**Kick-off: order-picking cart robot**

Our customer fits out picking warehouses for retailers and parts distributors. Its pickers walk the aisles pushing carts. It wants a self-driving cart robot that goes to the shelf, shows the picker the item on a screen, has it scanned and carries the goods to packing. Plan for 300 robots a year.

**What it carries**
- 100 kg of goods: 50 kg and 35 kg in two folding totes of 650 x 440 x 320 mm, and 15 kg in two trays of 410 x 340 x 82 mm.
- The customer's 10.4 inch touch monitor, with a VESA 75 mount. Pickers of any height set its angle by hand.

**Size and mass**
- At most 600 mm wide, 1,000 mm long and 1,550 mm high, everything included, for aisles of 900 mm.
- At most 70 kg empty, without totes.

**Driving**
- 1.5 m/s on level floors. Short ramps of 8 % at 0.5 m/s.
- Indoor concrete with dips of up to 3 mm. The drive must keep its grip over them.
- 6 hours of work on a charge. The battery must be changed without tools and without unloading the goods.

**People around it**
- Pickers and visitors share the aisles. Detection of people in the direction of travel must reach PL d.
- From full speed and fully loaded it must stop within 2 m, even if power fails.
- Without power it must stand on the 8 % ramp, loaded.
- An emergency stop must be in reach from the front and from the back.
- After a stop, one person must be able to wheel it out of the way.

Processes and suppliers are open. Please come back with a layout, the load cases behind it, and a verdict on every point above.

# The design

## What the loads ask of the wheels

I budget 55 kg for the empty robot, but adding up the pieces gives about 63 kg, still to be weighed. With 100 kg of goods and 7 kg of totes and trays I reckon with 170 kg.

- Level start at 0.5 m/s², rolling coefficient 0.02: 170 x (0.5 + 0.196) = 118 N, or 59 N a wheel.
- Steady climb on 8 %: 133 N of slope and 33 N of rolling, or 83 N a wheel.
- Standing on 8 %: 133 N.

## Stacking the goods on a short base

| Choice | Options | Decision |
|---|---|---|
| Two totes | Side by side: 880 mm wide. End to end: 1,300 mm long. Stacked: 440 x 650 mm | Stacked; the other two break the size limits |
| Support | Drive wheels fixed in the frame among castors: a 3 mm dip can lift a tyre. Frame on four castors, drive wheels sprung | Sprung wheels |
| Drive | Inline gearmotor, about 150 mm long: from the wheel's inner face, 147 mm off centre, it reaches the middle, where the battery lies. Motor inside the wheel | Hub motor |
| Base | As long as rack and mast: no overhang, but longer plates and covers. 650 mm long: lighter, with an overhang | 650 mm as drawn, with loading rules; it must reach further forward before release |

The rack has three decks, 293, 686 and 1,079 mm high: a tote on each of the lower two, the trays on top. Under the next shelf 365 mm is clear, so a 320 mm tote can be lifted over the 25 mm rail. Mast and screen stand behind the rack, which overhangs the base's nose by about 180 mm.

## Keeping the tyres pressed down

Four twin-wheel castors carry the frame. Of 1,668 N in all, the tyres take 390 N. If the front pair took all the rest, each castor would carry 639 N against its 785 N rating.

Each drive wheel sits on a rocker pivoted 160 mm behind the axle. A spring pushes on its nose, 66 mm ahead of the axle. Fitted at 91 mm from 116 mm free, at 4.1 N/mm, it gives 102 N, and 102 x 226/160 = 144 N at the tyre. The drive unit's own weight brings that to about 195 N, wherever the goods lie, as long as all four castors stand on the floor. A 3 mm dip takes off 25 N.

The pivot is 52 mm above the floor, so braking presses the tyre down and driving lifts it slightly. In the climb it loses 83 x 52/160 = 27 N. At a friction of 0.6 the remaining 168 N passes 101 N, against 83 N needed. That leaves only 0.2 m/s² for starting on the ramp.

## Hub motor and brake

The 170 mm wheel turns at 169 rpm for 1.5 m/s. It needs 59 x 0.085 = 5.0 N m for the level start; the motor is rated at 6 N m and peaks at 16. The climb takes 7.1 N m, above the rating, so ramps must stay short.

The stator sits on a fixed hollow C45 shaft, and the rim turns on two 6003 bearings. On a 10 mm bump the tyre load rises to about 280 N. At the rocker's face, 53 mm away, the 15 mm shaft with its 8 mm bore sees 280 x 53/305 = 49 MPa of bending, slightly more at its flat. A side force of 0.6 x 280 N at the tyre's 85 mm radius brings it to 95 MPa; even doubled for the clamp's edge, that stays under the 305 MPa yield of normalised C45.

A spring-applied brake of 10 N m on each rocker grips whenever power is off. Together they give 2 x 10/0.085 = 235 N.

## Sensing people and stopping

A safety scanner rated PL d looks out through a slot about 180 mm above the floor, open over 240 degrees. Its field reaches 2 m ahead at full speed and shrinks with wheel speed. It acts on the drive's two torque-off inputs, which also drop the brakes. The stop buttons open two contactors in series as well. One button is on the mast head; the other is in a pod near the front of the top rail, on the left as seen from the front. A hold-to-run button on the mast head frees the brakes.

## Screen, battery and cables

A friction hinge of 5 N m lets the screen tilt from 0 to 30 degrees. Moving it takes about 5/0.262 = 19 N at the top edge.

The 25.6 V, 40 Ah battery lies low in the middle and slides out rearward, behind a door with two thumb screws.

Motor and encoder leads leave through the hollow shaft. They are tied near the rocker's pivot and cross to the frame in a bow, so the swing hardly moves them. Screen and rear-stop cables rise inside the mast. The front stop's wires run inside rails and a post.

## Pieces and processes at 300 a year

| Pieces | Material | Process and what it asks |
|---|---|---|
| Pan | S235, 2.28 mm | Laser; reamed holes and milled slots place the rocker carriers |
| Decks, top plate, cheeks | 6061-T6, 6.35 and 15.88 mm | Laser, drill, tap; flat parts joined by hexagon pillars |
| Rim, motor caps | 6061-T6 | Turned, with a milled square on the inner cap; each cap's spigot and bearing seat in one set-up |
| Rocker | 6061-T6 | Milled from flat bar; both main bores in one set-up |
| Tyre | TPU | Moulded over the rim |
| Screen's hinge bracket | S355, 6.35 mm | Laser and bend, inside radius 11 mm |
| Other brackets, battery guide | 5052-H32, mostly 1.9 mm | Laser and bend, inside radius 2.5 mm |
| Shell, skirt | PC-ABS, ABS | Thermoformed with 2 degrees of draft, then routed |
| Screen case, stop pod | PC-ABS | Injection-moulded, 3 mm walls, 1 degree of draft |
| Rails, bearers, mast, mast head | 6063-T6 | Extruded with screw ports, which are tapped at the ends |
| Guards, bumpers | PVC | Extruded, cut and taped on |
| Shelf decks | 6061-T6, 1.9 mm | Laser, powder coat |

Castors, stators, magnet rings, brakes, safety scanner, barcode reader, cameras, computer, servo drive, contactors, hinge and battery are bought. Whether suppliers can deliver for 300 robots a year isn't shown until they have quoted.

## Building and reaching it again

1. Build each motor, rocker and cheek into one drive unit and set its dowels into the pan.
2. Add the front bay with castors, computer and scanner, then the rear castors and the rear bay with the servo drive.
3. Wire the chassis, drop in the springs and screw down the top plate with its mast. With the wheels hanging, its screws draw the springs down by 11 mm.
4. Fit the screen, lower the shell over the mast and add the skirt.
5. Bolt the rack to four risers, lay in its bottom deck and slide in the battery.

Fuses and boards lie under a lid beneath the bottom deck. That deck lifts out unscrewed once its tote is off.

## Verdicts

| Target | Verdict |
|---|---|
| 100 kg, two totes, two trays | Met for the castors with heavy goods in the middle or behind, at most 639 of 785 N each. Missed with all goods in the front halves, until the base reaches further forward. The strength of decks, bearers and rack corners has yet to be worked out |
| 600 x 1,000 x 1,550 mm | Met: 540 wide over the stop pod, 878 long with the screen upright, about 1,385 high |
| 70 kg empty | Met by estimate as drawn, about 63 kg; to be weighed. The changes for release must keep within the other 7 kg |
| 1.5 m/s | Met: 5.0 of 6 N m when starting, and at full speed 5.0 x 17.6 = 88 of 150 W |
| 8 % ramp at 0.5 m/s | Short ramps only, above rated torque; to be tested. At the foot a tyre keeps 195 - 78 = 117 N and passes under 70 N, against 83 N for the full climb: the pull needed there must be worked out, and the softer springs named below must suit it |
| Grip over 3 mm dips | Met on the level: about 170 N left on the tyre, or 151 N when starting, which passes 91 N against 59 N needed. On the ramp 143 N passes 86 N against 83 N, a margin that 7 kg of changes would use up: the new springs must press harder, and then be tested |
| 6 hours | 1,024 Wh less a tenth in reserve, at a mean 130 W: 7.1 h; to be tested |
| Battery change | Met: thumb screws, door, one plug |
| PL d detection | Forward: scanner rated so; the whole chain is to be assessed. Reversing: missed, as only an unrated time-of-flight sensor looks back; it reverses at 0.3 m/s. A second PL d scanner must look back and act on the same torque-off inputs; its place clear of the battery's door has to be worked out |
| Stop within 2 m | To be tested: 235/170 = 1.4 m/s², so 0.8 m plus 0.1 m of scanner delay, and the brakes' closing time still to be added. With all goods in the front halves about 1.5 m, an estimate to be tested |
| Stand on 8 % | Met with goods centred: nose uphill, the tyres grip 2 x 0.6 x (195 - 67 x 52/160) = 208 N, against 133 N. Missed with all goods in the front halves, until the base reaches further forward: hardly any grip is left, an estimate to be tested; such a load must stay off ramps |
| Stops front and back | Met: 1.1 m high near the front, 1.0 m at the back |
| Wheeling away | The button frees the brakes while the breaker is on and some charge is left; a flat battery is changed first. Rolling on the level then takes 33 N; the first push, which swivels the castors, has to be worked out and measured. Missed after any other power fault, as the brakes stay locked: they need a hand release that works from outside the covers; whether one fits beside the rockers is still to be checked |
| VESA 75, tilt by hand | Met: holes 75 mm apart, 0 to 30 degrees with 19 N. The customer must still confirm that its monitor fits the case, drawn for 190 x 254 mm |

I accept these weak spots, except where I name a change or a check, which stays open:

- With a full load in the front halves, the nose rests on two anti-tip balls, 2 mm off the floor. They also touch at the foot of a ramp and in an emergency stop. The base must reach further forward under the rack, until the castors hold such a load level on ramps and in a stop; how far, and at what weight, has to be worked out. The drive wheels must then swing further up and down, on softer springs: an 8 % ramp already takes 0.08 x 222 x 252/474 = 9.4 mm of their 10 mm, and at its foot 9.4/3 x 25 = 78 N off each tyre.
- The front corners swing at a radius of 0.56 m, so the robot cannot turn round in a 900 mm aisle. It may back out, at 0.3 m/s, only once the second scanner is in.
- The 63 mm castors suit flat floors; a square 5 mm sill stops the loaded robot at a creep.
- Swivelling the loaded castors from rest briefly takes more than rated torque; whether the tyres' grip and the motors allow it has to be worked out.
- The bumpers have no switch, and the drop sensors guard only slow turns and reversing. Open edges on its way need a barrier that stops it at full speed.
- A full tote must be lifted over the rail, not dragged. At 50 kg that can hurt a picker's back: both tote decks must rise 25 mm, level with the rails (365 - 25 = 340 mm stays clear), and get stops that fold away, so that totes slide across to a table of that height. How these stops lock, and hold 50 kg in a stop or a turn, has to be worked out.

I have yet to draw these changes into the model that follows. All but the barriers and tables, which belong to the site, hold up its release. The customer has yet to be asked for those, and no robot may run near an open edge without its barrier.

design.py (build123d, millimetres) builds the pieces and their assembly, and ends with product, the parts list, where each made piece names the folder of its shop programs. Its other words: bodies: what moves as one, the first standing still; joins: how the copies of a body hold; joints: a tree, each at 0 in the pose drawn; stops: copies that meet at the end of a range; rolls: how it runs on the floor; springs: their two ends; order: each copy with the way it comes from, and how far; show: about six seconds of the product at work; along: threaded on before the wire is fixed; carries: the load of its use; yearly: how many are made in a year; spec: the ratings, loads, sizes and flows of such a product; drives: what moves each axis; tools: tool points with their payload; harnesses: wires and cables with their ends, holds and runs, cut to length. Part 1 of 5:

FILE: design.py
"""Warehouse picking cart robot: a differential-drive base under a three-shelf rack, with a screen on a mast.

The origin is on the floor between the drive wheels. The robot drives toward -y, banner first."""

import math
from functools import cache

from build123d import *


# ---------------------------------------------------------------- stock and threads
SHEET = 1.9  # aluminium sheet
THIN_SHEET = 1.21
STEEL = 3.04
PLATE = 6.35  # 1/4 inch plate
BEND_R = 2.5
EDGE_BREAK = 0.3  # on cut edges that a hand meets; it isn't drawn
PITCH = {2: 0.4, 3: 0.5, 4: 0.7, 5: 0.8, 6: 1, 8: 1.25}
CLEAR = {2: 2.4, 3: 3.4, 4: 4.5, 5: 5.5, 6: 6.6, 8: 9}
CORE = {2: 1.6, 3: 2.5, 4: 3.3, 5: 4.2, 6: 5, 8: 6.8}
DRILL_POINT = 0.3  # length of a 118 degree point, in diameters
RUN_OUT = 3  # pitches of drilled hole under a blind thread
SINK = 2.24  # ISO 10642 head, in diameters

# ---------------------------------------------------------------- covers of the base
BASE_W, BASE_L = 430, 650
END_R, CORNER_R = 400, 95
CORNER_X = BASE_W / 2 - CORNER_R
CORNER_Y = BASE_L / 2 - END_R + math.sqrt((END_R - CORNER_R) ** 2 - CORNER_X**2)
WALL, DRAFT = 3, 2
SLOPE = math.tan(math.radians(DRAFT))
SKIRT_Z, SKIRT_FRONT_TOP, SKIRT_TOP = 30, 54, 69
SKIRT_STEP = (-215, -160)  # the rim climbs between these y
SKIRT_R, SKIRT_FLANGE = 8, 32
SKIRT_SCREWS = [(s * x, y) for x, y in ((194, -125), (194, 125), (18, -303), (88, 293)) for s in (-1, 1)]
SHELL_Z, SHELL_INSET, SHELL_R, SHELL_FLANGE = 40, 5.5, 10, 40
SLOT_Z = (165, 193)  # the lidar looks through this slot
SLOT_ENDS = (-68, -122)  # y where its lower and its upper edge end
SLOT_R = 3.5
CREASE_Y, CREASE_Z, CREASE_W, CREASE_DEPTH = (-90, -30), 168.5, 4, 0.8  # it runs on from the slot's tip
WINDOW_W, WINDOW_H, WINDOW_Z, WINDOW_LIP = 46, 70, 97, 1.5
PANE_T, PANE_LAP = 2, 5
LIGHT_L, LIGHT_H, LIGHT_Z, LIGHT_ANGLE = 110, 20, 148, 42  # degrees from straight ahead
LENS_T, LENS_LAP, LENS_PLAY = 2, 5, 0.3
SIDE_SCREW_Y, SIDE_SCREW_Z = -30, 187
HATCH_W, HATCH_SILL, HATCH_TOP = 153, 35, 230  # opening for the battery's door and the service panel
COVER_T, COVER_INSET = 3, 23
COVER_SCREWS = [(x, y) for x in (-183, 183) for y in (-70, 60, 190)] + [(x, y) for x in (-70, 70) for y in (-286, 286)]

# ---------------------------------------------------------------- chassis
PAN_Z, PAN_T, PAN_INSET = SKIRT_Z + WALL, 2.28, 10
PAN_TOP = PAN_Z + PAN_T
CASTOR_D, CASTOR_W, CASTOR_H, CASTOR_TRAIL = 63, 16, 85, 15  # twin wheels roll round the swivel, where one wide wheel would scrub
CASTOR_PLATE, CASTOR_BOLTS, CASTOR_T, CASTOR_HUB, CASTOR_RACE = 70, 54, 2, 17.5, 40
CASTOR_X, CASTOR_Y, CASTOR_ROOM = 135, 237, 50  # far into the corners, against the rack's overhang
TIP_BALL, TIP_CUP, TIP_STUD, TIP_GAP = 22, (36, 24), 15, 2  # anti-tip balls under the nose, this far off the floor
DECK_Z, DECK_INSET = CASTOR_H, 13
FRONT_DECK_END, REAR_DECK, REAR_DECK_Y = -95, (194, 120), 237
DECK_TOP = DECK_Z + PLATE
SHORT_PILLAR_L = DECK_Z - PAN_TOP
REAR_DECK_Z = DECK_TOP + SHORT_PILLAR_L  # the battery slides out under it
REAR_DECK_TOP = REAR_DECK_Z + PLATE
PLATFORM, PLATFORM_AT = (104, 112), (125, 230)
TOP_Z, TOP_INSET = 238, 23
TOP_TOP = TOP_Z + PLATE
SHELL_TOP = TOP_TOP + WALL
PILLAR_FLATS, PILLAR_THREAD, PILLAR_ROOM, STUD_L = 17.462, 16, 22, 30  # 11/16 inch hexagon bar
RISER_D, RISER_X, RISER_Y = 22.225, 140, (-215, 135)
TOP_WINDOW, LID_SIZE, LID_Y, LID_SCREW_PITCH = (150, 270), (180, 310), 45, 288  # under the bottom deck, for fuses and boards
TOP_POCKETS = [((200, 46), 0, -148), ((90, 44), 0, -252), ((76, 66), -132, 23), ((76, 66), 132, 23)]  # size, x, y: they save weight
PAN_WINDOW, PAN_WINDOW_Y = (120, 136), -204  # and so does this, under the front deck
COVER_LEAD_D, COVER_LEAD_AT = 16, (-86, -150)  # the front stop's plug passes it
CABLE_HOLE, GROMMET_BORE, GROMMET_D, GROMMET_LIP = 25, 19, 31, 2


def pair(x, y):
    return [(-x, y), (x, y)]


def both_ends(points):
    """Points of the rear half, after their mirror images at the front."""
    return [(x, -y) for x, y in points] + points


CASTORS = both_ends(pair(CASTOR_X, CASTOR_Y))
TIP_BALLS, REAR_PILLARS = pair(48, -293), pair(85, 192) + pair(85, 274)
SHORT_PILLARS = TIP_BALLS + pair(172, -140) + REAR_PILLARS
LONG_PILLARS = pair(71, -193) + pair(165, -108) + pair(86, 244) + pair(165, 186)  # the first two stand behind the 240 degrees that the slot opens to the lidar
LID_SCREWS = [(0, LID_Y + s * LID_SCREW_PITCH / 2) for s in (-1, 1)]
RISERS = [p for y in RISER_Y for p in pair(RISER_X, y)]
# The drop sensors guard slow turns and reversing; ahead, the depth camera watches the floor
DROP_SENSORS = pair(83, -279) + pair(56, 268)

# ---------------------------------------------------------------- hub motor (z outward from the wheel's middle)
TRACK, WHEEL_D, WHEEL_W = 340, 170, 46
AXLE_Z = WHEEL_D / 2
TYRE_CROWN, TYRE_R = 1, 3
RIM_D, RIM_STEP_D = 155, 124
ROTOR_D, ROTOR_BORE, ROTOR_L, MAGNETS, MAGNET_T = 130, 116, 30, 30, 3
GLUE_GAP = 0.1
RIM_BORE = ROTOR_D + GLUE_GAP
STATOR_D, STATOR_L, TEETH, STATOR_HUB_D, STATOR_HUB_L = 115, 26, 27, 34, 14
YOKE_D, COIL = (68, 78), (14, 8.6, 37)
CAP_D, CAP_T, CAP_SPIGOT, CAP_HUB_D, CAP_PCD, CAP_SCREWS, CAP_THREAD = 154, 4, 2, 44, 142, 6, 10
CAP_BOSS_D, CAP_BOSS_H, ENCODER_ROOM = 50, 3, 29
SQUARE, SQUARE_H, SQUARE_PLAY = 36, 9.5, 0.2  # the inner cap's boss drives the brake's disc
SPIGOT_PLAY, SHIM, END_PLAY = 0.04, (25, 0.5), 0.05  # the shim is chosen to leave this play
BEARING_BORE, BEARING_D, BEARING_W, BEARING_SPLIT = 17, 35, 10, 23  # bearing 6003, sealed, with C3 play
BEARING_SEAT = 34.98  # N7, as the outer rings turn under the load; retaining compound keeps them tight in a warm cap
BEARING_Z = (-25, 8)
SEAL_D, SEAL_W, SEAL_LEAD = 30, 7, 3.5  # shaft seal 17 x 30 x 7, with a lead-in to DIN 3760
SHAFT_START, SHAFT_END = -77, BEARING_Z[1] + BEARING_W + 0.5  # the encoder stands clear of the bearing
SHAFT_BORE, SHAFT_TAIL_D, SHAFT_SEAT_D, SHAFT_COLLAR_D, SHAFT_FLAT = 8, 15, 20, 22, 6.5  # the seal's lip clears the tail and its flat
SLIDE_FIT, RUNNING_FIT, PRESS_FIT = -0.01, -0.04, 0.04
KEY_B, KEY_L, KEY_DEPTH = 6, 12, 3.5  # DIN 6885
LEAD_SLOT, LEAD_SLOT_Z = (7.5, 5.6), -11  # in the collar, between the stator's hub and the inner bearing
ENCODER_D, ENCODER_SCREWS, ENCODER_THREAD = 22, 12, 5.5  # it goes on after the outer bearing
SENSE_MAGNET_D, SENSE_MAGNET_H = 6, 2.5
MAGNET_BUSH_D, MAGNET_BUSH_H, CUP_D, CUP_H = 10, 4, 13, 5

# ---------------------------------------------------------------- rockers and brakes (y and z from the axle)
# The frame stands on its four castors. Each drive wheel leads on a rocker, and a spring presses it on the floor wherever the load lies
ROCKER_W, ROCKER_TOP = 24, 6.2
ROCKER_BELLY = [(-80, -10), (-48, -10), (-24, -35), (24, -35), (44, -17), (112, -17), (148, -47), (175, -47), (175, -22), (125, ROCKER_TOP)]
ROCKER_X = TRACK / 2 + SHAFT_START + ROCKER_W / 2
PIVOT, SWING = (160, -33), 3.5  # low and behind, so that braking presses the wheel down; the swing follows 10 mm of bump or dip
SPRING_Y, SPRING_D, SPRING_WIRE, SPRING_COILS, SPRING_FREE = -66, 28, 2.8, 9.5, 116  # 4.1 N/mm, 103 N as fitted
SEAT_D, SEAT_T, SEAT_SPIGOT, SEAT_H = 28, 3, 21.5, 9
SPRINGS, SPRING_FOOT, SPRING_HEAD = pair(-ROCKER_X, SPRING_Y), AXLE_Z + ROCKER_TOP, TOP_Z - SHORT_PILLAR_L
SPRING_L = SPRING_HEAD - SPRING_FOOT - 2 * SEAT_T
PIVOT_D, PIVOT_HEAD, PIVOT_PLAY, PIVOT_WASHER = 16, (21, 4), 0.1, (24, 8.4, 2)
BUSH_D, BUSH_L, BUSH_FLANGE = 18, 12, (24, 1)
CLAMP_L, CLAMP_T, CLAMP_SCREWS, CLAMP_THREAD = 48, 12.7, both_ends([(0, 15)]), 15
STOP_D, STOP_REACH, STOP_SHOULDER = 21, 80, (10, 20)
CHEEK_T, CHEEK_W, CHEEK_Y, CHEEK_TOE = 15.88, 64, 98, (180, 72)
CHEEK_X = ROCKER_X + ROCKER_W / 2 + BUSH_FLANGE[1] + PIVOT_PLAY + CHEEK_T / 2
CHEEK_WINDOW, CHEEK_WINDOW_AT = (26, 88), (105, 120)
FOOT_SCREWS, FOOT_DOWELS, CROWN_SCREWS = (96, 136), (73, 173), (79, 117)
DOWEL_D, DOWEL_L, DOWEL_DEPTH = 5, 10, 7
DOWEL_SLOT = (8, DOWEL_D + 0.05)  # in the pan: the front dowel places a cheek, and the rear one only squares it
BRAKE_D, BRAKE_BORE, BRAKE_L, BRAKE_PCD, BRAKE_WELL = 96, 47, 25, 64, (113, 90)  # the well in the pan: x of its edge, width
BRAKE_DISC_D, BRAKE_DISC_T, BRAKE_DISC_Z, BRAKE_GAP = 82, 4, 18, 0.1
ARCH_W, ARCH_L, ARCH_X, ARCH_TOP, ARCH_CORNER, ARCH_FOOT, ARCH_SCREWS = 57, 188, 166.5, 187, 55, 20, 210

# ---------------------------------------------------------------- battery and electrics
BATTERY, BATTERY_Y, BATTERY_PLAY = (140, 350, 104), 71, 1.5  # it slides out rearward on the pan, by its handle
BATTERY_FRONT, BATTERY_REAR = BATTERY_Y - BATTERY[1] / 2, BATTERY_Y + BATTERY[1] / 2
BATTERY_SOCKET = (14, 108)  # x and z, on its rear face
HANDLE_W, HANDLE_BAR, HANDLE_Z = 84, 12, 72
END_STOP_W, END_STOP_FLANGE, END_STOP_SCREWS = 100, 24, pair(32, BATTERY_FRONT - 15)
DOOR_W, DOOR_TOP, DOOR_EAR, DOOR_TABS, DOOR_TAB_W, DOOR_SCREWS = 151, 157, (44, 20), 90, 20, pair(55, 166)
DOOR_TAB_L = PAN_T - 0.5  # the tabs end clear of the skirt under the pan
PAD_T, PAD_SQUEEZE = 6, 3
RETAINER_W, RETAINER_L, RETAINER_Y, RETAINER_TOP, RETAINER_SCREWS = 182, 256, 35, 181, (168, 130)
RETAINER_X = BATTERY[0] / 2 + BATTERY_PLAY + SHEET
BOARD_T, BOARD_R, BOARD_HOLE, BOARD_EDGE = 1.6, 3, 3.2, 5
CLINCH_POST_D, CLINCH_POST_H, CLINCH_NUT_HOLE = 4.2, 8, 6.4
BOARD_Z = RETAINER_TOP - SHEET + CLINCH_POST_H
SAFETY_BOARD, SAFETY_Y = (110, 90), -35
POWER_BOARD, POWER_Y = (110, 100), 100
LIGHT_BOARD, LIGHT_BOARD_Z = (80, 24), 146
LIGHT_BRACKET_W, LIGHT_BRACKET_FOOT, LIGHT_BRACKET_REACH = 94, 10, 20
COMPUTER, COMPUTER_Y, COMPUTER_SCREWS = (120, 90, 45), -156, (100, 70)
AERIAL_D, AERIAL_L, AERIAL_Y, AERIAL_Z = 9, 50, -124, DECK_TOP + 31
DRIVE, DRIVE_Y, DRIVE_SCREWS = (140, 72, 32), 220, (120, 52)
CONTACTOR, CONTACTOR_SCREWS, CONTACTOR_PITCH, UNITS_Z = (28, 34, 40), 44, 32, 196  # on the right cheek; the speaker is on the left one
CONTACTOR_POLES, COIL_SOCKET_Z = 18, 24
POLES, POLE_Z, LUG_T = both_ends([(0, CONTACTOR_POLES / 2)]), CONTACTOR[2] + 2, 1
HOOD_WALL, HOOD_Z, HOOD_BARB = 1.2, (33, 54), 0.5  # the cover over a contactor's studs
SPEAKER_D, SPEAKER_H, SPEAKER_SCREWS = 40, 18, 32
DROP_SENSOR, DROP_SCREWS, DROP_HOLE = (22, 18, 13), 30, (20, 10)
REAR_SENSOR, REAR_SENSOR_SCREWS, REAR_SENSOR_LEAD = (46, 16, 12), 34, 13
LIDAR_W, LIDAR_H, LIDAR_BODY_H, LIDAR_Y, LIDAR_SCREWS, LIDAR_LEAD_Z = 80, 86, 46, -246, (60, 44), 146  # it scans 61 above its base
BRACKET_POSTS, BRACKET_POST_H, BRACKET, BRACKET_TONGUE = (96, 56), 25, (110, 68), 40
BRACKET_Z = DECK_TOP + BRACKET_POST_H
CAMERA, CAMERA_Y, CAMERA_SCREWS = (30, 60, 20), -289, 22
LINER_POSTS, LINER_POST_H = pair(66, -290) + pair(186, -160), 70
LINER_Z, LINER_INSET, LINER_END, LINER_LIP = DECK_TOP + LINER_POST_H, 16, -122, 35
PANEL_W, PANEL_Y, PANEL_TOP, PANEL_FOOT, PANEL_SCREWS = 160, 300, 234, 20, pair(68, 287)
PANEL_Z, PANEL_CONTROL_X, REAR_SENSOR_Z = 202, 42, 171
PACK_LEAD_WAY, PACK_LEAD_Y = (36, 21), 268  # the pack's plug is lifted through the rear deck, out of the pack's way
CONTACT_BLOCK, CONTACT_STRIP, CONTACT_PITCH, CONTACT_SCREWS = (46, 40, 10), (38, 8, 2), 20, 34  # the strips stand proud of the breaker's knob
BREAKER_HOLE, BUTTON_HOLE, STOP_HOLE = 12.2, 16.272, 22.5  # the second is 41/64 inch, the last to IEC 60947-5-1: 22.3 +0.4
BREAKER, BREAKER_TABS, BUTTON_DEPTH = (16, 30, 32), 16, 33
TAB, TAB_L = (6.3, 0.8), 8
STOP_COLLAR, STOP_DEPTH, STOP_BLOCK, STOP_TRAVEL = 29.5, 47, (10, 38), 5
LEGEND_D, LEGEND_T = 42, 0.5
TIE_MOUNT, TIE_MOUNT_H = 13, 4.5
UNIT_THREAD = 8  # depth of the tapped holes in bought units
SMA_D, SMA_L = 6.35, 6
SOCKETS = {"USB-A": (13, 5.5, 12), "USB-C": (9, 3.4, 6.5), "RJ45": (12, 9, 13), "JST VH 2": (8, 8, 7), "JST PH 3": (8, 4.8, 4.5), "JST PH 5": (12, 4.8, 4.5), "JST GH 5": (7.8, 4.4, 3),
           "JST XH 2": (7.5, 6, 5), "JST XH 4": (12.5, 6, 5), "JST XH 5": (15, 6, 5), "XT60": (16, 8.6, 8), "MR30": (12, 5.8, 6)}
COMPUTER_PORTS = {  # flank, y, z, socket
    "lidar": (-1, -168, 120, "RJ45"),
    "screen": (-1, -148, 120, "USB-C"),
    "can": (-1, -138, 104, "JST PH 3"),
    "camera": (1, -168, 107, "USB-A"),
    "power": (1, -138, 106, "JST VH 2"),
}
MOTOR_PORTS = {"phases": (194, 164, "MR30"), "encoder": (214, 164, "JST PH 5")}  # in each flank of the drive: y, z, socket
DRIVE_PORTS = {"power": (58, 212, "XT60"), "standby": (-14, 198, "JST XH 4"), "control": (-58, 212, "JST XH 5")}  # on its top: x, y, socket
SPEED_PORT = (-30, 168, "JST GH 5")  # in its front, the encoders' signals for the lidar: x, z, socket
SHELL_BRACKET_W, SHELL_BRACKET_X, SHELL_BRACKET_SCREWS = 30, 165, 16

# ---------------------------------------------------------------- rack
RACK_W, RACK_L, RACK_Y = 475, 724, -128  # between the posts' middles
POST, POST_WALL, POST_R, POST_Z, POST_TOP = 22.225, 2, 2, 259, 1137
GUARD_T = 3
SHELF_PITCH = 393
SHELVES = [265 + k * SHELF_PITCH for k in range(3)]  # undersides of the rails
RAIL_W, RAIL_H, RAIL_WALL, RAIL_NOSE_R = 20, 53, 2, 13
RAIL_PORTS, PORT_BOSS, PORT_THREAD = (6, 44), 10, 20
LEDGE_W, LEDGE_T, LEDGE_TOP = 14, 3, 26
LONG_RAIL, CROSS_RAIL = RACK_L - POST, RACK_W - POST
BUMPER_H, BUMPER_T, BUMPER_Z = 20, 8, 12
LONG_BUMPER, CROSS_BUMPER = 690, 416
BEARER_W, BEARER_H, BEARER_FLOOR, BEARER_PORTS, BEARER_PORT_Z = 36, LEDGE_TOP - LEDGE_T, 3, 25, 16
LEDGE_NOTCH = 13.5  # the cross rails' ledges end short of the long rails'
BEARER_L, BEARER_THREAD = RACK_W - RAIL_W, 16
BEARER_STATIONS = sorted(s * (y - RACK_Y) for y in RISER_Y for s in (-1, 1))
BEARERS = [(y, SHELVES[0]) for y in RISER_Y] + [(RACK_Y + y, z) for z in SHELVES[1:] for y in BEARER_STATIONS[1:3]]
ACCESS = {5: 9.5, 6: 11.5, 8: 15}  # holes that pass a screw's head
DECK_PAD = (250, 24)
SHELF_PLAY, FINGER_HOLE = (0.5, 1.5), 22  # the bottom deck lies unscrewed on its ledges, and passes out between the posts
LEDGE_X, LEDGE_Y = (RACK_W - RAIL_W - LEDGE_W) / 2, (RACK_L - RAIL_W - LEDGE_W) / 2
SHELF_SCREW_Y = 200
SHELF_SCREWS = both_ends(pair(LEDGE_X, SHELF_SCREW_Y) + [(0, LEDGE_Y)])
BANNER, BANNER_Z = (484, 802, 2), 290
# The front stop's pod hangs on the top left rail: x outward from the rail's middle, y up from its underside, z along it
POD_Y, POD_L, POD_SLANT, POD_X, POD_FOOT, POD_LAP = -305, 80, 40, 46.5, 2, 6
POD_Z, POD_STOP_X, POD_SCREWS = POD_Y - RACK_Y, 25.5, 112
RAIL_LEAD_D, RAIL_LEAD_Y, RAIL_LEAD_OUT, RAIL_LEAD_IN, POST_LEAD_Y = 9.5, 16.5, POD_Z - 36, -32, 25  # its wires run inside rails and post
SHORT_BUMPER = 450  # behind the pod

# ---------------------------------------------------------------- mast and screen
MAST_W, MAST_D, MAST_R, MAST_WALL, MAST_Y, MAST_TOP = 80, 40, 9, 2.5, 276, 965
MAST_PORTS, MAST_BOSS, MAST_THREAD = (62, 22), 14, 21
HINGE_Y, HINGE_Z, TILT, TILT_MAX = 318, 1119, 15, 30
HINGE_L, HINGE_T, HINGE_K, HINGE_PIN, HINGE_SPLIT, HINGE_SCREWS = 60, 7, 16, 8, 26, 36
LUG_BACK, LUG_R = HINGE_Y + HINGE_K / 2 + PLATE, 11
HEAD_W, HEAD_FRONT, HEAD_REAR, HEAD_TOP = 87, 252.5, 322, 1071
HEAD_Z, HEAD_R, HEAD_BOSS, HEAD_THREAD = MAST_TOP + PLATE, 12, 10, 12
HEAD_PORTS = pair(20, -18) + pair(38, 22)  # from the mast's middle
FINGER_W, FINGER_L, FINGER_RELIEF = 13, 48, (6, 19)
REAR_STOP_Z, RELEASE_AT = 1028, (-20, 991)  # the second is the button that frees the brakes
INSERT_L = 8
CASE_W, CASE_H, CASE_D, CASE_R, CASE_EDGE_R = 198, 262, 32, 10, 5
SPINE_W, SPINE_H, SPINE_Y, SPINE_ROOT_R = 32, 14, (45, 232), WALL / 2
MOULD_DRAFT = 1
VESA, DISPLAY_T, DISPLAY_HUMP, DISPLAY_PLAY = 75, 10, (100, 100, 12), 0.8  # VESA 75
DISPLAY_PORT_Y, DISPLAY_SIDE_PORTS = 25, (15, -15)
DISPLAY_Z = WALL + PLATE
FORK_W, FORK_Y, FORK_GAP, FORK_ROOT = 92, (7, 177), 54, 42  # the plate from the hinge to the display
TOP_CAMERA_AT, TOP_CAMERA_LENS, TOP_CAMERA_SCREWS, TOP_CAMERA_Z = (26, 200), 10, 22, 9
READER, READER_AT, READER_SCREWS = (40, 90, 44), (130, 184), 36
EAR_X, READER_LEAD_D, READER_LEAD_Z = 82, 10, 14

# ---------------------------------------------------------------- what it carries
TOTE_W, TOTE_L, TOTE_H, TOTE_Y = 440, 650, 320, -150
TOTE_BASE_H, TOTE_FRAME_H, TOTE_RIM, TOTE_FOLD_Z = 38, 45, 18, 152
BIN, BIN_Y = (410, 340, 82), (-300, 42)
BIN_CARD, BIN_CARD_Z, BIN_GRIP, BIN_GRIP_Z = (90, 30), 58, (280, 14), 34

# ---------------------------------------------------------------- screws: standard, thread, length
# Screws in metal threads have a nylon locking patch, which isn't drawn
SCREWS = {
    "Pan screw": ("ISO7380", 8, 16),
    "Pillar screw": ("ISO7380", 8, 20),
    "Pivot screw": ("ISO7380", 8, 16),
    "Seat screw": ("ISO7380", 8, 20),
    "Brake screw": ("ISO4762", 4, 30),
    "Castor bolt": ("ISO7380", 6, 20),
    "Motor cap screw": ("ISO10642", 4, 12),
    "Encoder screw": ("ISO4762", 2, 6),
    "Clamp screw": ("ISO4762", 6, 25),
    "Retainer screw": ("ISO7380", 5, 10),
    "Arch screw": ("ISO7380", 5, 8),
    "Panel screw": ("ISO7380", 5, 8),
    "Lidar screw": ("ISO7380", 5, 8),
    "Drive screw": ("ISO10642", 4, 12),
    "Pod screw": ("ISO7380", 4, 10),
    "Board screw": ("ISO7380", 3, 6),
    "Unit screw": ("ISO7380", 4, 12),
    "Contactor screw": ("ISO4762", 4, 10),
    "Sensor screw": ("ISO4762", 3, 8),
    "Bracket screw": ("ISO7380", 4, 8),
    "Riser screw": ("ISO4762", 8, 16),
    "Rack screw": ("ISO4762", 8, 12),
    "Mast screw": ("ISO4762", 8, 25),
    "Cover screw": ("ISO7380", 4, 12),
    "Skirt screw": ("ISO7380", 5, 10),
    "Shell screw": ("ISO7380", 5, 8),
    "Corner screw": ("ISO7380", 6, 20),
    "Bearer screw": ("ISO4762", 5, 16),
    "Shelf screw": ("ISO7380", 5, 8),
    "Head screw": ("ISO7380", 4, 16),
    "Reader screw": ("ISO7380", 4, 10),
    "Head plate screw": ("ISO10642", 4, 16),
    "Hinge screw": ("ISO10642", 6, 14),
    "Case bolt": ("ISO10642", 6, 25),
    "Display screw": ("ISO7380", 4, 16),
    "Top camera screw": ("TAPPING", 2.2, 6.5),
}

UP = (Align.CENTER, Align.CENTER, Align.MIN)
DOWN = (Align.CENTER, Align.CENTER, Align.MAX)
CUT = Mode.SUBTRACT
X, Y, Z = Vector(1, 0, 0), Vector(0, 1, 0), Vector(0, 0, 1)


# ================================================================ shared sketches and features
def grid(dx, dy, x=0, y=0):
    """The corners of a rectangle about (x, y)."""
    return [(x + i * dx / 2, y + j * dy / 2) for j in (-1, 1) for i in (-1, 1)]


def facing(at, way, x_dir=None):
    """A place whose z points that way."""
    return Location(Plane(at, x_dir=x_dir, z_dir=way))


def plan(inset):
    """The base seen from above: straight flanks, bowed ends and round corners."""
    reach = (END_R - inset) / (END_R - CORNER_R)
    hub = BASE_L / 2 - END_R
    x, y, flank = CORNER_X * reach, hub + (CORNER_Y - hub) * reach, BASE_W / 2 - inset
    with BuildSketch() as outline:
        with BuildLine():
            for s in (1, -1):
                Line((s * flank, -s * CORNER_Y), (s * flank, s * CORNER_Y))
                RadiusArc((s * flank, s * CORNER_Y), (s * x, s * y), inset - CORNER_R)
                RadiusArc((s * x, s * y), (-s * x, s * y), inset - END_R)
                RadiusArc((-s * x, s * y), (-s * flank, s * CORNER_Y), inset - CORNER_R)
        make_face()
    return outline.sketch


def circles(d, points):
    with BuildSketch() as pattern:
        with Locations(*points):
            Circle(d / 2)
    return pattern.sketch


def bent_section(points, t, r=BEND_R):
    """The section of a bent sheet. The points follow one face, and the metal lies to their left."""
    face = [Vector(p) for p in points]
    ways = [(b - a).normalized() for a, b in zip(face, face[1:])]
    lefts = [Vector(-w.Y, w.X) for w in ways]
    mitres = [lefts[0], *((a + b) / (1 + a.dot(b)) for a, b in zip(lefts, lefts[1:])), lefts[-1]]
    back = [p + m * t for p, m in zip(face, mitres)]
    with BuildSketch() as section:
        Polygon(*face, *back[::-1], align=None)
        for k in range(1, len(face) - 1):
            outer, inner = (face, back) if ways[k - 1].cross(ways[k]).Z > 0 else (back, face)
            fillet(section.vertices().sort_by_distance(outer[k])[0], r + t)
            fillet(section.vertices().sort_by_distance(inner[k])[0], r)
    return section.sketch


@cache
def blind_thread(d, depth):
    """What drill and tap take out below z = 0."""
    core, floor = CORE[d] / 2, depth + RUN_OUT * PITCH[d]
    with BuildPart() as hole:
        with BuildSketch(Plane.XZ):
            Polygon((0, 0), (0, -floor - DRILL_POINT * CORE[d]), (core, -floor), (core, -depth), (d / 2, -depth), (d / 2, 0), align=None)
        revolve(axis=Axis.Z)
    return hole.part


def rims(part, d, *heights):
    """The round edges of that diameter at those heights."""
    return [e for e in part.edges().filter_by(GeomType.CIRCLE) if abs(2 * e.radius - d) < 0.004 and any(abs(e.arc_center.Z - z) < 0.01 for z in heights)]


def on_cheeks(*stations):
    """Points in the middle of the right cheek's edge, then of the left one's."""
    return [(s * CHEEK_X, y) for s in (1, -1) for y in stations]


def shell_inset(z):
    """How far the shell's outside stands in from the base's outline."""
    return SHELL_INSET + (z - SHELL_Z) * SLOPE


def on_flank(side, y, z):
    """A place on the shell's flank, with z pointing out and y lying level."""
    return facing((side * (BASE_W / 2 - shell_inset(z)), y, z), (side, 0, SLOPE), (SLOPE, 0, -side))


# ================================================================ covers of the base
@cache
def shell_body(depth=0, foot=SHELL_Z):
    """The solid that lies this deep under the shell's outside."""
    with BuildPart() as body:
        with BuildSketch(Plane.XY.offset(foot)):
            add(plan(shell_inset(foot) + depth))
        extrude(amount=SHELL_TOP - depth - foot, taper=DRAFT)
        fillet(body.edges().group_by(Axis.Z)[-1], SHELL_R - depth)
    return body.part


def light_plane(side):
    """Through a front corner's axis, facing out through its light."""
    a = math.radians(side * LIGHT_ANGLE)
    return Plane((side * CORNER_X, -CORNER_Y, LIGHT_Z), x_dir=(math.cos(a), math.sin(a), 0), z_dir=(math.sin(a), -math.cos(a), 0))


def lidar_slot(front=-BASE_L / 2):
    """The slot seen from the side, with its swept end."""
    with BuildSketch() as slot:
        Polygon((front, SLOT_Z[0]), *zip(SLOT_ENDS, SLOT_Z), (front, SLOT_Z[1]), align=None)
        fillet(slot.vertices().sort_by(Axis.X)[-2], 10 * SLOT_R)
        fillet(slot.vertices().sort_by(Axis.X)[-1], SLOT_R)
        fillet(slot.vertices().group_by(Axis.X)[0], SLOT_R)
    return slot.sketch


def shell_opening():
    with BuildSketch() as opening:
        add(plan(SHELL_FLANGE))
        with Locations((0, MAST_Y)):
            RectangleRounded(MAST_W + 4, MAST_D + 4, MAST_R)
    return opening.sketch


def hatch():
    """Seen from behind; it runs out at the shell's lower edge."""
    with BuildSketch() as opening:
        with Locations((0, HATCH_TOP)):
            RectangleRounded(HATCH_W, HATCH_TOP - SKIRT_Z + 2, SHELL_R, align=(Align.CENTER, Align.MAX))
    return opening.sketch


LIP_ROOT = BASE_L / 2 - shell_inset(WINDOW_Z) - WINDOW_LIP
CREASE_FLOOR = BASE_W / 2 - shell_inset(CREASE_Z) - CREASE_DEPTH


def make_shell():
    with BuildPart() as shell:
        add(shell_body())
        add(shell_body(WALL, SHELL_Z - 1), mode=CUT)
        with BuildSketch(Plane.XY.offset(TOP_TOP)):
            add(shell_opening())
            add(circles(CLEAR[5], COVER_SCREWS))
        extrude(amount=WALL, mode=CUT)
        with BuildSketch(Plane.YZ):
            add(lidar_slot())
        extrude(amount=BASE_W, both=True, mode=CUT)
        with BuildSketch(Plane.XZ):
            with Locations((0, WINDOW_Z)):
                SlotOverall(WINDOW_H, WINDOW_W, rotation=90)
        extrude(amount=BASE_L, mode=CUT)
        with BuildSketch(Plane.XZ.offset(LIP_ROOT - 1)):  # the window's chamfered lip
            with Locations((0, WINDOW_Z)):
                SlotOverall(WINDOW_H - 2, WINDOW_W - 2, rotation=90)
        extrude(amount=2 * WALL, taper=-45, mode=CUT)
        with BuildSketch(Plane.XZ):
            add(hatch())
        extrude(amount=-BASE_L, mode=CUT)
        for side in (-1, 1):
            with BuildSketch(light_plane(side)):
                SlotOverall(LIGHT_L, LIGHT_H)
            extrude(amount=2 * CORNER_R, mode=CUT)
            with BuildSketch(Plane.YZ.offset(side * CREASE_FLOOR)):
                SlotCenterPoint((sum(CREASE_Y) / 2, CREASE_Z), (CREASE_Y[1], CREASE_Z), CREASE_W)
            extrude(amount=side * WALL, mode=CUT)
            with Locations(on_flank(side, SIDE_SCREW_Y, SIDE_SCREW_Z)):
                Cylinder(CLEAR[5] / 2, 4 * WALL, mode=CUT)
    return shell.part


@cache
def skirt_body(depth=0, rim=SKIRT_TOP):
    """The solid that lies this deep inside the skirt's outside."""
    with BuildPart() as body:
        with BuildSketch(Plane((0, 0, rim), x_dir=(1, 0, 0), z_dir=(0, 0, -1))):
            add(plan(depth + (SKIRT_TOP - rim) * SLOPE))
        extrude(amount=rim - SKIRT_Z - depth, taper=DRAFT)
        fillet(body.edges().group_by(Axis.Z)[0], SKIRT_R - depth)
    return body.part


def wheel_wells():
    """Openings in the floor for the drive wheels and the swing of the castors."""
    with BuildSketch() as wells:
        add(circles(2 * CASTOR_ROOM, CASTORS))
        with Locations(*pair(TRACK / 2, 0)):
            RectangleRounded(WHEEL_W + 2 * CAP_T + 8, WHEEL_D - 10, 6)
    return wells.sketch


def skirt_opening():
    with BuildSketch() as opening:
        add(plan(SKIRT_FLANGE))
        add(wheel_wells())
        add(circles(TIP_CUP[0] + 2, TIP_BALLS))
    return opening.sketch


def make_skirt():
    with BuildPart() as skirt:
        add(skirt_body())
        add(skirt_body(WALL, SKIRT_TOP + 1), mode=CUT)
        with BuildSketch(Plane.XY.offset(SKIRT_Z)):
            add(skirt_opening())
            add(circles(CLEAR[5], SKIRT_SCREWS))
        extrude(amount=WALL, mode=CUT)
        with BuildSketch(Plane.YZ):  # the rim drops under the camera window
            Polygon((-BASE_L, SKIRT_FRONT_TOP), (SKIRT_STEP[0], SKIRT_FRONT_TOP), (SKIRT_STEP[1], SKIRT_TOP), (-BASE_L, 2 * SKIRT_TOP), align=None)
        extrude(amount=BASE_W, both=True, mode=CUT)
        with Locations((0, BASE_L / 2, HATCH_SILL)):  # way for the battery
            Box(HATCH_W, 2 * SKIRT_FLANGE, SKIRT_TOP, align=UP, mode=CUT)
    return skirt.part


def make_right_lens():
    """A diffuser that fills the light's opening, with a flange behind the wall."""
    with BuildPart() as face:
        with BuildSketch(light_plane(1)):
            SlotOverall(LIGHT_L - 2 * LENS_PLAY, LIGHT_H - 2 * LENS_PLAY)
        extrude(amount=2 * CORNER_R)
        add(shell_body(WALL - LENS_T), mode=Mode.INTERSECT)
    with BuildPart() as lens:
        with BuildSketch(light_plane(1)):
            SlotOverall(LIGHT_L + 2 * LENS_LAP, LIGHT_H + 2 * LENS_LAP)
        extrude(amount=2 * CORNER_R)
        add(shell_body(WALL), mode=Mode.INTERSECT)
        add(face.part)
        add(shell_body(WALL + LENS_T), mode=CUT)
    return lens.part


def make_left_lens():
    with BuildPart() as lens:
        add(make_right_lens())
        mirror(about=Plane.YZ, mode=Mode.REPLACE)
    return lens.part


PANE_R = END_R - shell_inset(WINDOW_Z) - WALL


def make_camera_pane():
    """Dark infrared acrylic, bowed to the shell's inside."""
    with BuildPart() as pane:
        with BuildSketch(Plane.XZ):
            with Locations((0, PANE_R)):
                Circle(PANE_R)
                Circle(PANE_R - PANE_T, mode=CUT)
            Rectangle(WINDOW_W + 2 * PANE_LAP, 4 * PANE_T, mode=Mode.INTERSECT)
        extrude(amount=WINDOW_H / 2 + PANE_LAP, both=True)
    return pane.part


def make_top_cover():
    with BuildPart() as cover:
        with BuildSketch():
            add(plan(COVER_INSET))
            with Locations((0, MAST_Y + MAST_D / 2)):
                RectangleRounded(MAST_W + 2, 2 * MAST_D + 2, MAST_R, mode=CUT)
            add(circles(RISER_D + 2, RISERS), mode=CUT)
            add(circles(ACCESS[8], LONG_PILLARS + SPRINGS + on_cheeks(*CROWN_SCREWS)), mode=CUT)
            add(circles(COVER_LEAD_D, [COVER_LEAD_AT]), mode=CUT)
            with Locations((0, LID_Y)):
                RectangleRounded(LID_SIZE[0] + 4, LID_SIZE[1] + 4, 14, mode=CUT)
            add(circles(CLEAR[4], COVER_SCREWS), mode=CUT)
        extrude(amount=COVER_T)
    return cover.part


def make_service_lid():
    with BuildPart() as lid:
        with BuildSketch():
            RectangleRounded(*LID_SIZE, 12)
            add(circles(CLEAR[5], both_ends([(0, LID_SCREW_PITCH / 2)])), mode=CUT)
        extrude(amount=COVER_T)
    return lid.part


# ================================================================ rack (sections in xy with x outward and y up, lengths along z)
POST_LEADS = [z + POST_LEAD_Y - POST_Z for z in SHELVES[::2]]


def make_post():
    """The rails meet its -x and -y faces; their screws go in through the other two."""
    with BuildPart() as post:
        with BuildSketch():
            RectangleRounded(POST, POST, POST_R)
            Rectangle(POST - 2 * POST_WALL, POST - 2 * POST_WALL, mode=CUT)
        extrude(amount=POST_TOP - POST_Z)
        ports = [(0, z + port - POST_Z) for z in SHELVES for port in RAIL_PORTS]
        for plane, out in ((Plane.YZ, 1), (Plane.XZ, -1)):
            for d, way in ((ACCESS[6], out), (CLEAR[6], -out)):
                with BuildSketch(plane):
                    add(circles(d, ports))
                extrude(amount=way * POST, mode=CUT)
        with BuildSketch(Plane.XZ):
            add(circles(ACCESS[6], [(0, z) for z in POST_LEADS]))  # the front stop's wires turn into the rails here
        extrude(amount=POST, mode=CUT)
    return post.part


def guard_section():
    with BuildSketch() as section:
        with Locations((-POST / 2 + 1, -POST / 2 + 1)):
            Rectangle(POST - 1 + GUARD_T, POST - 1 + GUARD_T, align=Align.MIN)
        fillet(section.vertices().sort_by_distance((POST, POST))[0], POST_R + GUARD_T)
        with Locations((-POST / 2, -POST / 2)):
            RectangleRounded(2 * POST, 2 * POST, POST_R, mode=CUT)
        fillet(section.vertices().group_by(Axis.X)[0] + section.vertices().group_by(Axis.Y)[0], 1)
    return section.sketch


def make_post_guard():
    with BuildPart() as guard:
        extrude(guard_section(), amount=POST_TOP - POST_Z)
    return guard.part


def make_post_plug():
    inside = POST - 2 * POST_WALL
    with BuildPart() as plug:
        with BuildSketch():
            RectangleRounded(POST + GUARD_T, POST + GUARD_T, POST_R + GUARD_T)
        extrude(amount=5)
        fillet(plug.edges().group_by(Axis.Z)[-1], 3)
        Box(inside - 2.4, inside - 2.4, 13, align=DOWN)
        with Locations(*[(0, 0, -3 * k) for k in range(1, 5)]):  # ribs
            Box(inside, inside, 0.9)
        Box(inside - 5.6, inside - 5.6, 13, align=DOWN, mode=CUT)
    return plug.part


def rail_section():
    """A hollow rail with a round nose, two screw ports and a ledge for the deck."""
    with BuildSketch() as void:
        with Locations((0, RAIL_H / 2)):
            Rectangle(RAIL_W - 2 * RAIL_WALL, RAIL_H - 2 * RAIL_WALL)
        fillet(void.vertices().sort_by_distance((RAIL_W, RAIL_H))[0], RAIL_NOSE_R - RAIL_WALL)
        for port, edge in zip(RAIL_PORTS, (0, RAIL_H)):
            SlotCenterPoint((0, edge), (0, port), PORT_BOSS, mode=CUT)
        offset(amount=-0.8)  # rounds every corner
        offset(amount=0.8)
    with BuildSketch() as section:
        Rectangle(RAIL_W, RAIL_H, align=(Align.CENTER, Align.MIN))
        fillet(section.vertices().sort_by_distance((RAIL_W, RAIL_H))[0], RAIL_NOSE_R)
        fillet([v for v in section.vertices() if v.Y < 1 or v.X < 1 - RAIL_W / 2], RAIL_WALL)
        with Locations((-RAIL_W / 2, LEDGE_TOP)):
            Rectangle(LEDGE_W, LEDGE_T, align=Align.MAX)
        fillet(section.vertices().group_by(Axis.X)[0], 0.8)
        add(void.sketch, mode=CUT)
        add(circles(CORE[6], [(0, port) for port in RAIL_PORTS]), mode=CUT)
    return section.sketch


def rail(length, deck_screws):
    with BuildPart() as bar:
        extrude(rail_section(), amount=length / 2, both=True)
        with Locations(*[(0, port, end * length / 2) for port in RAIL_PORTS for end in (-1, 1)]):
            Cylinder(6 / 2, 2 * PORT_THREAD, mode=CUT)
        with Locations(*[facing((-(RAIL_W + LEDGE_W) / 2, LEDGE_TOP, z), (0, 1, 0)) for z in deck_screws]):
            Hole(CLINCH_NUT_HOLE / 2)
    return bar.part


BEARER_HOLES = [z + s * BEARER_PORTS / 2 for z in BEARER_STATIONS for s in (-1, 1)]
POD_HOLES = [POD_Z + s * POD_SCREWS / 2 for s in (-1, 1)]


def make_long_rail():
    """All six are drilled alike; the bumper hides the holes in the outer wall."""
    with BuildPart() as bar:
        add(rail(LONG_RAIL, (-SHELF_SCREW_Y, SHELF_SCREW_Y)))
        for bearer_d, pod_d, lead, way in ((ACCESS[5], CLEAR[4], RAIL_LEAD_OUT, 1), (CLEAR[5], ACCESS[5], RAIL_LEAD_IN, -1)):
            with BuildSketch(Plane.YZ):
                add(circles(bearer_d, [(BEARER_PORT_Z, z) for z in BEARER_HOLES]))
                add(circles(pod_d, [(RAIL_LEAD_Y, z) for z in POD_HOLES]))
                add(circles(RAIL_LEAD_D, [(RAIL_LEAD_Y, lead)]))
            extrude(amount=way * RAIL_W, mode=CUT)
    return bar.part


def make_cross_rail():
    with BuildPart() as bar:
        add(rail(CROSS_RAIL, (0,)))
        with Locations(*[(-RAIL_W / 2, LEDGE_TOP, end * CROSS_RAIL / 2) for end in (-1, 1)]):
            Box(LEDGE_W, RAIL_H, 2 * LEDGE_NOTCH, align=(Align.MAX, Align.CENTER, Align.CENTER), mode=CUT)
    return bar.part


def bumper_section():
    """A hollow D."""
    with BuildSketch() as section:
        with BuildLine():
            ThreePointArc((0, -BUMPER_H / 2), (BUMPER_T, 0), (0, BUMPER_H / 2))
            Line((0, BUMPER_H / 2), (0, -BUMPER_H / 2))
        make_face()
        offset(amount=-2, mode=CUT)
        fillet(section.face().inner_wires()[0].vertices(), 0.6)
    return section.sketch


def bumper(length):
    with BuildPart() as strip:
        extrude(bumper_section(), amount=length / 2, both=True)
    return strip.part


def make_long_bumper():
    return bumper(LONG_BUMPER)


def make_cross_bumper():
    return bumper(CROSS_BUMPER)


def make_short_bumper():
    return bumper(SHORT_BUMPER)


POD_SEATS = [facing((RAIL_W / 2, RAIL_LEAD_Y, z - POD_Z), -X) for z in POD_HOLES]
POD_ROOF = Pos(RAIL_W / 2 - RAIL_NOSE_R, RAIL_H + WALL) * Rot(0, 0, -MOULD_DRAFT)
POD_BUTTON = POD_ROOF * facing((POD_STOP_X + RAIL_NOSE_R - RAIL_W / 2, 0, 0), Y, -X)


@cache
def pod_body(depth=0):
    """The solid that lies this deep inside the pod, before the rail is taken out of it."""
    toe = POD_L / 2 + (POD_X + POD_LAP) * math.tan(math.radians(POD_SLANT))
    half, toe = POD_L / 2 - depth * math.tan(math.radians(45 - POD_SLANT / 2)), toe - depth / math.cos(math.radians(POD_SLANT))
    with BuildPart() as body:
        with BuildSketch(Plane.XZ) as outline:
            Polygon((-POD_LAP, -toe), (POD_X - depth, -half), (POD_X - depth, half), (-POD_LAP, toe), align=None)
            fillet(outline.vertices().group_by(Axis.X)[-1], 20 - depth)
        extrude(amount=-2 * RAIL_H)
        with Locations(POD_ROOF * Pos(0, -depth), Pos(RAIL_W / 2, POD_FOOT) * Rot(0, 0, 180 + MOULD_DRAFT) * Pos(0, -depth)):
            Box(3 * POD_X, 2 * RAIL_H, 3 * POD_L, align=(Align.CENTER, Align.MIN, Align.CENTER), mode=CUT)
        fillet([e for e in body.edges().filter_by(Axis.Y, reverse=True) if e.center().X > 0], CASE_EDGE_R - depth)
    return body.part


def pod_moulding():
    """Open to the rail. Its roof lies on the rail's nose, which takes the blow, and its ends slope to glance off racking."""
    with BuildPart() as pod:
        add(pod_body())
        add(pod_body(WALL), mode=CUT)
        with BuildSketch():
            with Locations((RAIL_W / 2, RAIL_H)):
                RectangleRounded(3 * RAIL_W, 2 * RAIL_H, RAIL_NOSE_R, align=Align.MAX)
        extrude(amount=2 * POD_L, both=True, mode=CUT)
        with BuildSketch(*[Plane(seat) for seat in POD_SEATS]):  # bosses for the inserts
            Circle(9.5 / 2)
        extrude(amount=-POD_X, taper=-MOULD_DRAFT)
        add(pod_body(), mode=Mode.INTERSECT)
        with Locations(*POD_SEATS):
            Hole(5 / 2, INSERT_L)
            with Locations((0, 0, -INSERT_L)):
                Cone(2, 5 / 2, 6, align=DOWN, mode=CUT)
    return pod.part


def make_stop_pod():
    with BuildPart() as pod:
        add(pod_moulding())
        with Locations(POD_BUTTON):
            Hole(STOP_HOLE / 2, 2 * WALL)
    return pod.part


def bearer_section():
    with BuildSketch() as void:
        with Locations((0, BEARER_FLOOR)):
            Rectangle(BEARER_W - 2 * RAIL_WALL, BEARER_H - BEARER_FLOOR - RAIL_WALL, align=(Align.CENTER, Align.MIN))
        with Locations(*pair((BEARER_PORTS + PORT_BOSS) / 2, BEARER_PORT_Z + PORT_BOSS / 2)):
            RectangleRounded(2 * PORT_BOSS - 1, 2 * PORT_BOSS - 1, PORT_BOSS / 2 - 0.5, mode=CUT)
        offset(amount=-0.8)  # rounds every corner
        offset(amount=0.8)
    with BuildSketch() as section:
        RectangleRounded(BEARER_W, BEARER_H, RAIL_WALL, align=(Align.CENTER, Align.MIN))
        add(void.sketch, mode=CUT)
        add(circles(CORE[5], pair(BEARER_PORTS / 2, BEARER_PORT_Z)), mode=CUT)
    return section.sketch


def make_bearer():
    with BuildPart() as bearer:
        extrude(bearer_section(), amount=BEARER_L / 2, both=True)
        with Locations(*[(x, y, end * BEARER_L / 2) for x, y in pair(BEARER_PORTS / 2, BEARER_PORT_Z) for end in (-1, 1)]):
            Cylinder(5 / 2, 2 * BEARER_THREAD, mode=CUT)
        with Locations(*[facing((0, BEARER_H, s * RISER_X), (0, 1, 0)) for s in (-1, 1)]):
            CounterBoreHole(CLEAR[8] / 2, ACCESS[8] / 2, BEARER_H / 2)
    return bearer.part


def make_deck_pad():
    with BuildPart() as pad:
        with BuildSketch():
            RectangleRounded(*DECK_PAD, 3)
        extrude(amount=LEDGE_T)
    return pad.part


def make_shelf_deck():
    with BuildPart() as deck:
        with BuildSketch() as blank:
            Rectangle(RACK_W - RAIL_W - 2 * SHELF_PLAY[0], RACK_L - RAIL_W - 2 * SHELF_PLAY[1])
            chamfer(blank.vertices(), 6)
            add(circles(CLEAR[5], SHELF_SCREWS), mode=CUT)
            add(circles(FINGER_HOLE, [(x, y - RACK_Y) for x, y in RISERS]), mode=CUT)
        extrude(amount=SHEET)
    return deck.part


def make_banner():
    with BuildPart() as banner:
        with BuildSketch():
            RectangleRounded(*BANNER[:2], 3)
        extrude(amount=BANNER[2])
    return banner.part

# ================================================================ mast and screen
def mast_section():
    with BuildSketch() as void:
        RectangleRounded(MAST_W - 2 * MAST_WALL, MAST_D - 2 * MAST_WALL, MAST_R - MAST_WALL)
        add(circles(MAST_BOSS, grid(*MAST_PORTS)), mode=CUT)
        offset(amount=-1.5)  # rounds every corner
        offset(amount=1.5)
    with BuildSketch() as section:
        RectangleRounded(MAST_W, MAST_D, MAST_R)
        add(void.sketch, mode=CUT)
        add(circles(CORE[8], grid(*MAST_PORTS)), mode=CUT)
    return section.sketch


def make_mast():
    with BuildPart() as mast:
        extrude(mast_section(), amount=MAST_TOP - TOP_TOP)
        with Locations(*[(x, y, z) for x, y in grid(*MAST_PORTS) for z in (0, MAST_TOP - TOP_TOP)]):
            Cylinder(8 / 2, 2 * MAST_THREAD, mode=CUT)
    return mast.part


def head_outline(inset=0):
    with BuildSketch() as outline:
        with Locations((0, (HEAD_FRONT + HEAD_REAR) / 2 - MAST_Y)):
            RectangleRounded(HEAD_W - 2 * inset, HEAD_REAR - HEAD_FRONT - 2 * inset, HEAD_R - inset)
    return outline.sketch


def make_head_plate():
    with BuildPart() as plate:
        with BuildSketch():
            add(head_outline())
            Circle(CABLE_HOLE / 2, mode=CUT)
            add(circles(CLEAR[8], grid(*MAST_PORTS)), mode=CUT)
        extrude(amount=PLATE)
        with Locations(*[facing((x, y, 0), (0, 0, -1)) for x, y in HEAD_PORTS]):
            CounterSinkHole(CLEAR[4] / 2, SINK * 4 / 2, counter_sink_angle=90)
    return plate.part


def head_section():
    with BuildSketch() as void:
        add(head_outline(WALL))
        add(circles(HEAD_BOSS, HEAD_PORTS), mode=CUT)
        offset(amount=-1.5)  # rounds every corner
        offset(amount=1.5)
    with BuildSketch() as section:
        add(head_outline())
        add(void.sketch, mode=CUT)
        add(circles(CORE[4], HEAD_PORTS), mode=CUT)
    return section.sketch


def make_mast_head():
    """It houses the rear stop button and the button that frees the brakes."""
    with BuildPart() as head:
        extrude(head_section(), amount=HEAD_TOP - HEAD_Z)
        with Locations(*[(x, y, z) for x, y in HEAD_PORTS for z in (0, HEAD_TOP - HEAD_Z)]):
            Cylinder(4 / 2, 2 * HEAD_THREAD, mode=CUT)
        with Locations(facing((0, HEAD_REAR - MAST_Y, REAR_STOP_Z - HEAD_Z), (0, 1, 0))):
            Hole(STOP_HOLE / 2, 2 * WALL)
        with Locations(facing((RELEASE_AT[0], HEAD_REAR - MAST_Y, RELEASE_AT[1] - HEAD_Z), (0, 1, 0))):
            Hole(BUTTON_HOLE / 2, 2 * WALL)
    return head.part


def make_hinge_bracket():
    """The head's lid, with a lug bent up for the hinge. Upright, the case stops on the lug; at full tilt, on the two fingers."""
    front, rear, top, tilt = HEAD_FRONT - MAST_Y, LUG_BACK - MAST_Y, HINGE_Z - HEAD_TOP, math.radians(TILT_MAX)
    heel = (CASE_D - PLATE) * math.tan(math.radians(MOULD_DRAFT))
    knee = top + (HINGE_K / 2 - (HINGE_K / 2 + PLATE) * math.cos(tilt)) / math.sin(tilt)
    with BuildPart() as bracket:
        with BuildSketch(Plane.YZ):
            add(bent_section([(front, 0), (rear, 0), (rear, knee), (rear - FINGER_L * math.sin(tilt), knee + FINGER_L * math.cos(tilt))], PLATE, LUG_R))
        extrude(amount=HEAD_W / 2, both=True)
        with Locations((0, rear, top - FINGER_RELIEF[1])):
            Box(HEAD_W - 2 * FINGER_W, 2 * FINGER_L, 2 * FINGER_L, align=UP, mode=CUT)
            Box(HEAD_W - 2 * (FINGER_W + FINGER_RELIEF[0]), PLATE, FINGER_RELIEF[1] + heel, align=(Align.CENTER, Align.MAX, Align.MIN))
        fillet(bracket.edges().filter_by(Axis.Z).group_by(Axis.Y)[0], HEAD_R)
        fillet(bracket.edges().filter_by(Axis((0, 0, 0), (0, math.cos(tilt), math.sin(tilt)))).group_by(Axis.Z)[-1], 3)
        fillet(bracket.edges().filter_by(Axis.Y).group_by(Axis.Z)[-1], 3)
        with BuildSketch():
            add(circles(CLEAR[4], HEAD_PORTS))
            Circle(CABLE_HOLE / 2)
        extrude(amount=PLATE, mode=CUT)
        with Locations(*[facing((x, rear, z), (0, 1, 0)) for x, z in pair(HINGE_SCREWS / 2, top - HINGE_SCREWS / 2)]):
            Hole(6 / 2, PLATE)
    return bracket.part


@cache
def case_body(depth=0):
    """The solid that lies this deep inside the case. The spine on its back is the cable's duct, open at its lower end."""
    with BuildPart() as spine:
        with BuildSketch(Plane.XZ.offset(-CASE_H)) as section:
            half, lean = SPINE_W / 2 - depth, SPINE_H * SLOPE
            Polygon((half + lean, depth), (-half - lean, depth), (-half, depth - SPINE_H), (half, depth - SPINE_H), align=None)
            with Locations((0, depth)):  # a strip of the back, into which the flanks blend
                Rectangle(2 * SPINE_W, WALL, align=(Align.CENTER, Align.MIN))
            fillet(section.vertices().group_by(Axis.Y)[1].sort_by(Axis.X)[1:-1], SPINE_ROOT_R + depth)
            fillet(section.vertices().group_by(Axis.Y)[0], WALL + 1 - depth)
        extrude(amount=CASE_H)
        with BuildSketch(Plane.YZ):
            mouth, end = SPINE_Y[0] - depth / 2, SPINE_Y[1]
            Polygon((mouth - WALL / 2, depth + WALL), (mouth + SPINE_H / 2, depth - SPINE_H), (end - 3 * SPINE_H, depth - SPINE_H), (end + 3 * WALL, depth + WALL), align=None)
        extrude(amount=SPINE_W, both=True, mode=Mode.INTERSECT)
    with BuildPart() as body:
        with BuildSketch(Plane((0, CASE_H / 2, CASE_D), x_dir=(1, 0, 0), z_dir=(0, 0, -1))):
            RectangleRounded(CASE_W - 2 * depth, CASE_H - 2 * depth, CASE_R - depth)
        extrude(amount=CASE_D - depth, taper=MOULD_DRAFT)
        fillet(body.edges().group_by(Axis.Z)[0], CASE_EDGE_R - depth)
        add(spine.part)
        if depth:  # the duct's inside corners along its ramp
            ramp = body.faces().sort_by_distance((0, end - SPINE_H, depth - SPINE_H))[0]
            fillet(ramp.edges().filter_by(Axis.X, reverse=True), WALL / 4)
        else:  # square heel over the lug
            with BuildSketch(Plane((0, CASE_EDGE_R / 2, CASE_EDGE_R), x_dir=(1, 0, 0), z_dir=(0, 0, -1))):
                Rectangle(HINGE_L, CASE_EDGE_R - 2 * (CASE_D - CASE_EDGE_R) * math.tan(math.radians(MOULD_DRAFT)))
            extrude(amount=CASE_EDGE_R, taper=MOULD_DRAFT)
    return body.part


HINGE_BOLTS = pair(HINGE_SCREWS / 2, HINGE_SCREWS / 2)
VESA_HOLES = grid(VESA, VESA, 0, CASE_H / 2)
EAR_HOLES = [(x, READER_AT[1] + s * READER_SCREWS / 2) for x in (EAR_X, READER_AT[0]) for s in (-1, 1)]
TOP_CAMERA_HOLES = [(TOP_CAMERA_AT[0], TOP_CAMERA_AT[1] + s * TOP_CAMERA_SCREWS / 2) for s in (-1, 1)]


def case_moulding():
    """Its back lies on z = 0 and its rim's lower edge on y = 0."""
    with BuildPart() as case:
        add(case_body())
        add(case_body(WALL), mode=CUT)
        for d, top, points in ((9.5, INSERT_L + 2, EAR_HOLES[:2]), (5.5, TOP_CAMERA_Z, TOP_CAMERA_HOLES)):
            with BuildSketch(Plane.XY.offset(WALL)):
                add(circles(d, points))
            extrude(amount=top - WALL, taper=MOULD_DRAFT)
        floor = case.faces().filter_by(Plane.XY).filter_by_position(Axis.Z, WALL - 0.01, WALL + 0.01).sort_by(SortBy.AREA)[-1]
        fillet([w.edge() for w in floor.inner_wires() if len(w.edges()) == 1], WALL / 4)
        for d, points in ((CLEAR[4], VESA_HOLES), (CLEAR[6], HINGE_BOLTS), (5, EAR_HOLES[:2]), (TOP_CAMERA_LENS + 1, [TOP_CAMERA_AT])):
            with Locations(*points):
                Hole(d / 2)
        with Locations(*[(x, y, TOP_CAMERA_Z) for x, y in TOP_CAMERA_HOLES]):
            Hole(1.7 / 2, TOP_CAMERA_Z - WALL)
    return case.part


def make_screen_case():
    with BuildPart() as case:
        add(case_moulding())
        with Locations(facing((CASE_W / 2, READER_AT[1], READER_LEAD_Z), (1, 0, 0))):
            Hole(READER_LEAD_D / 2, 2 * WALL)
    return case.part
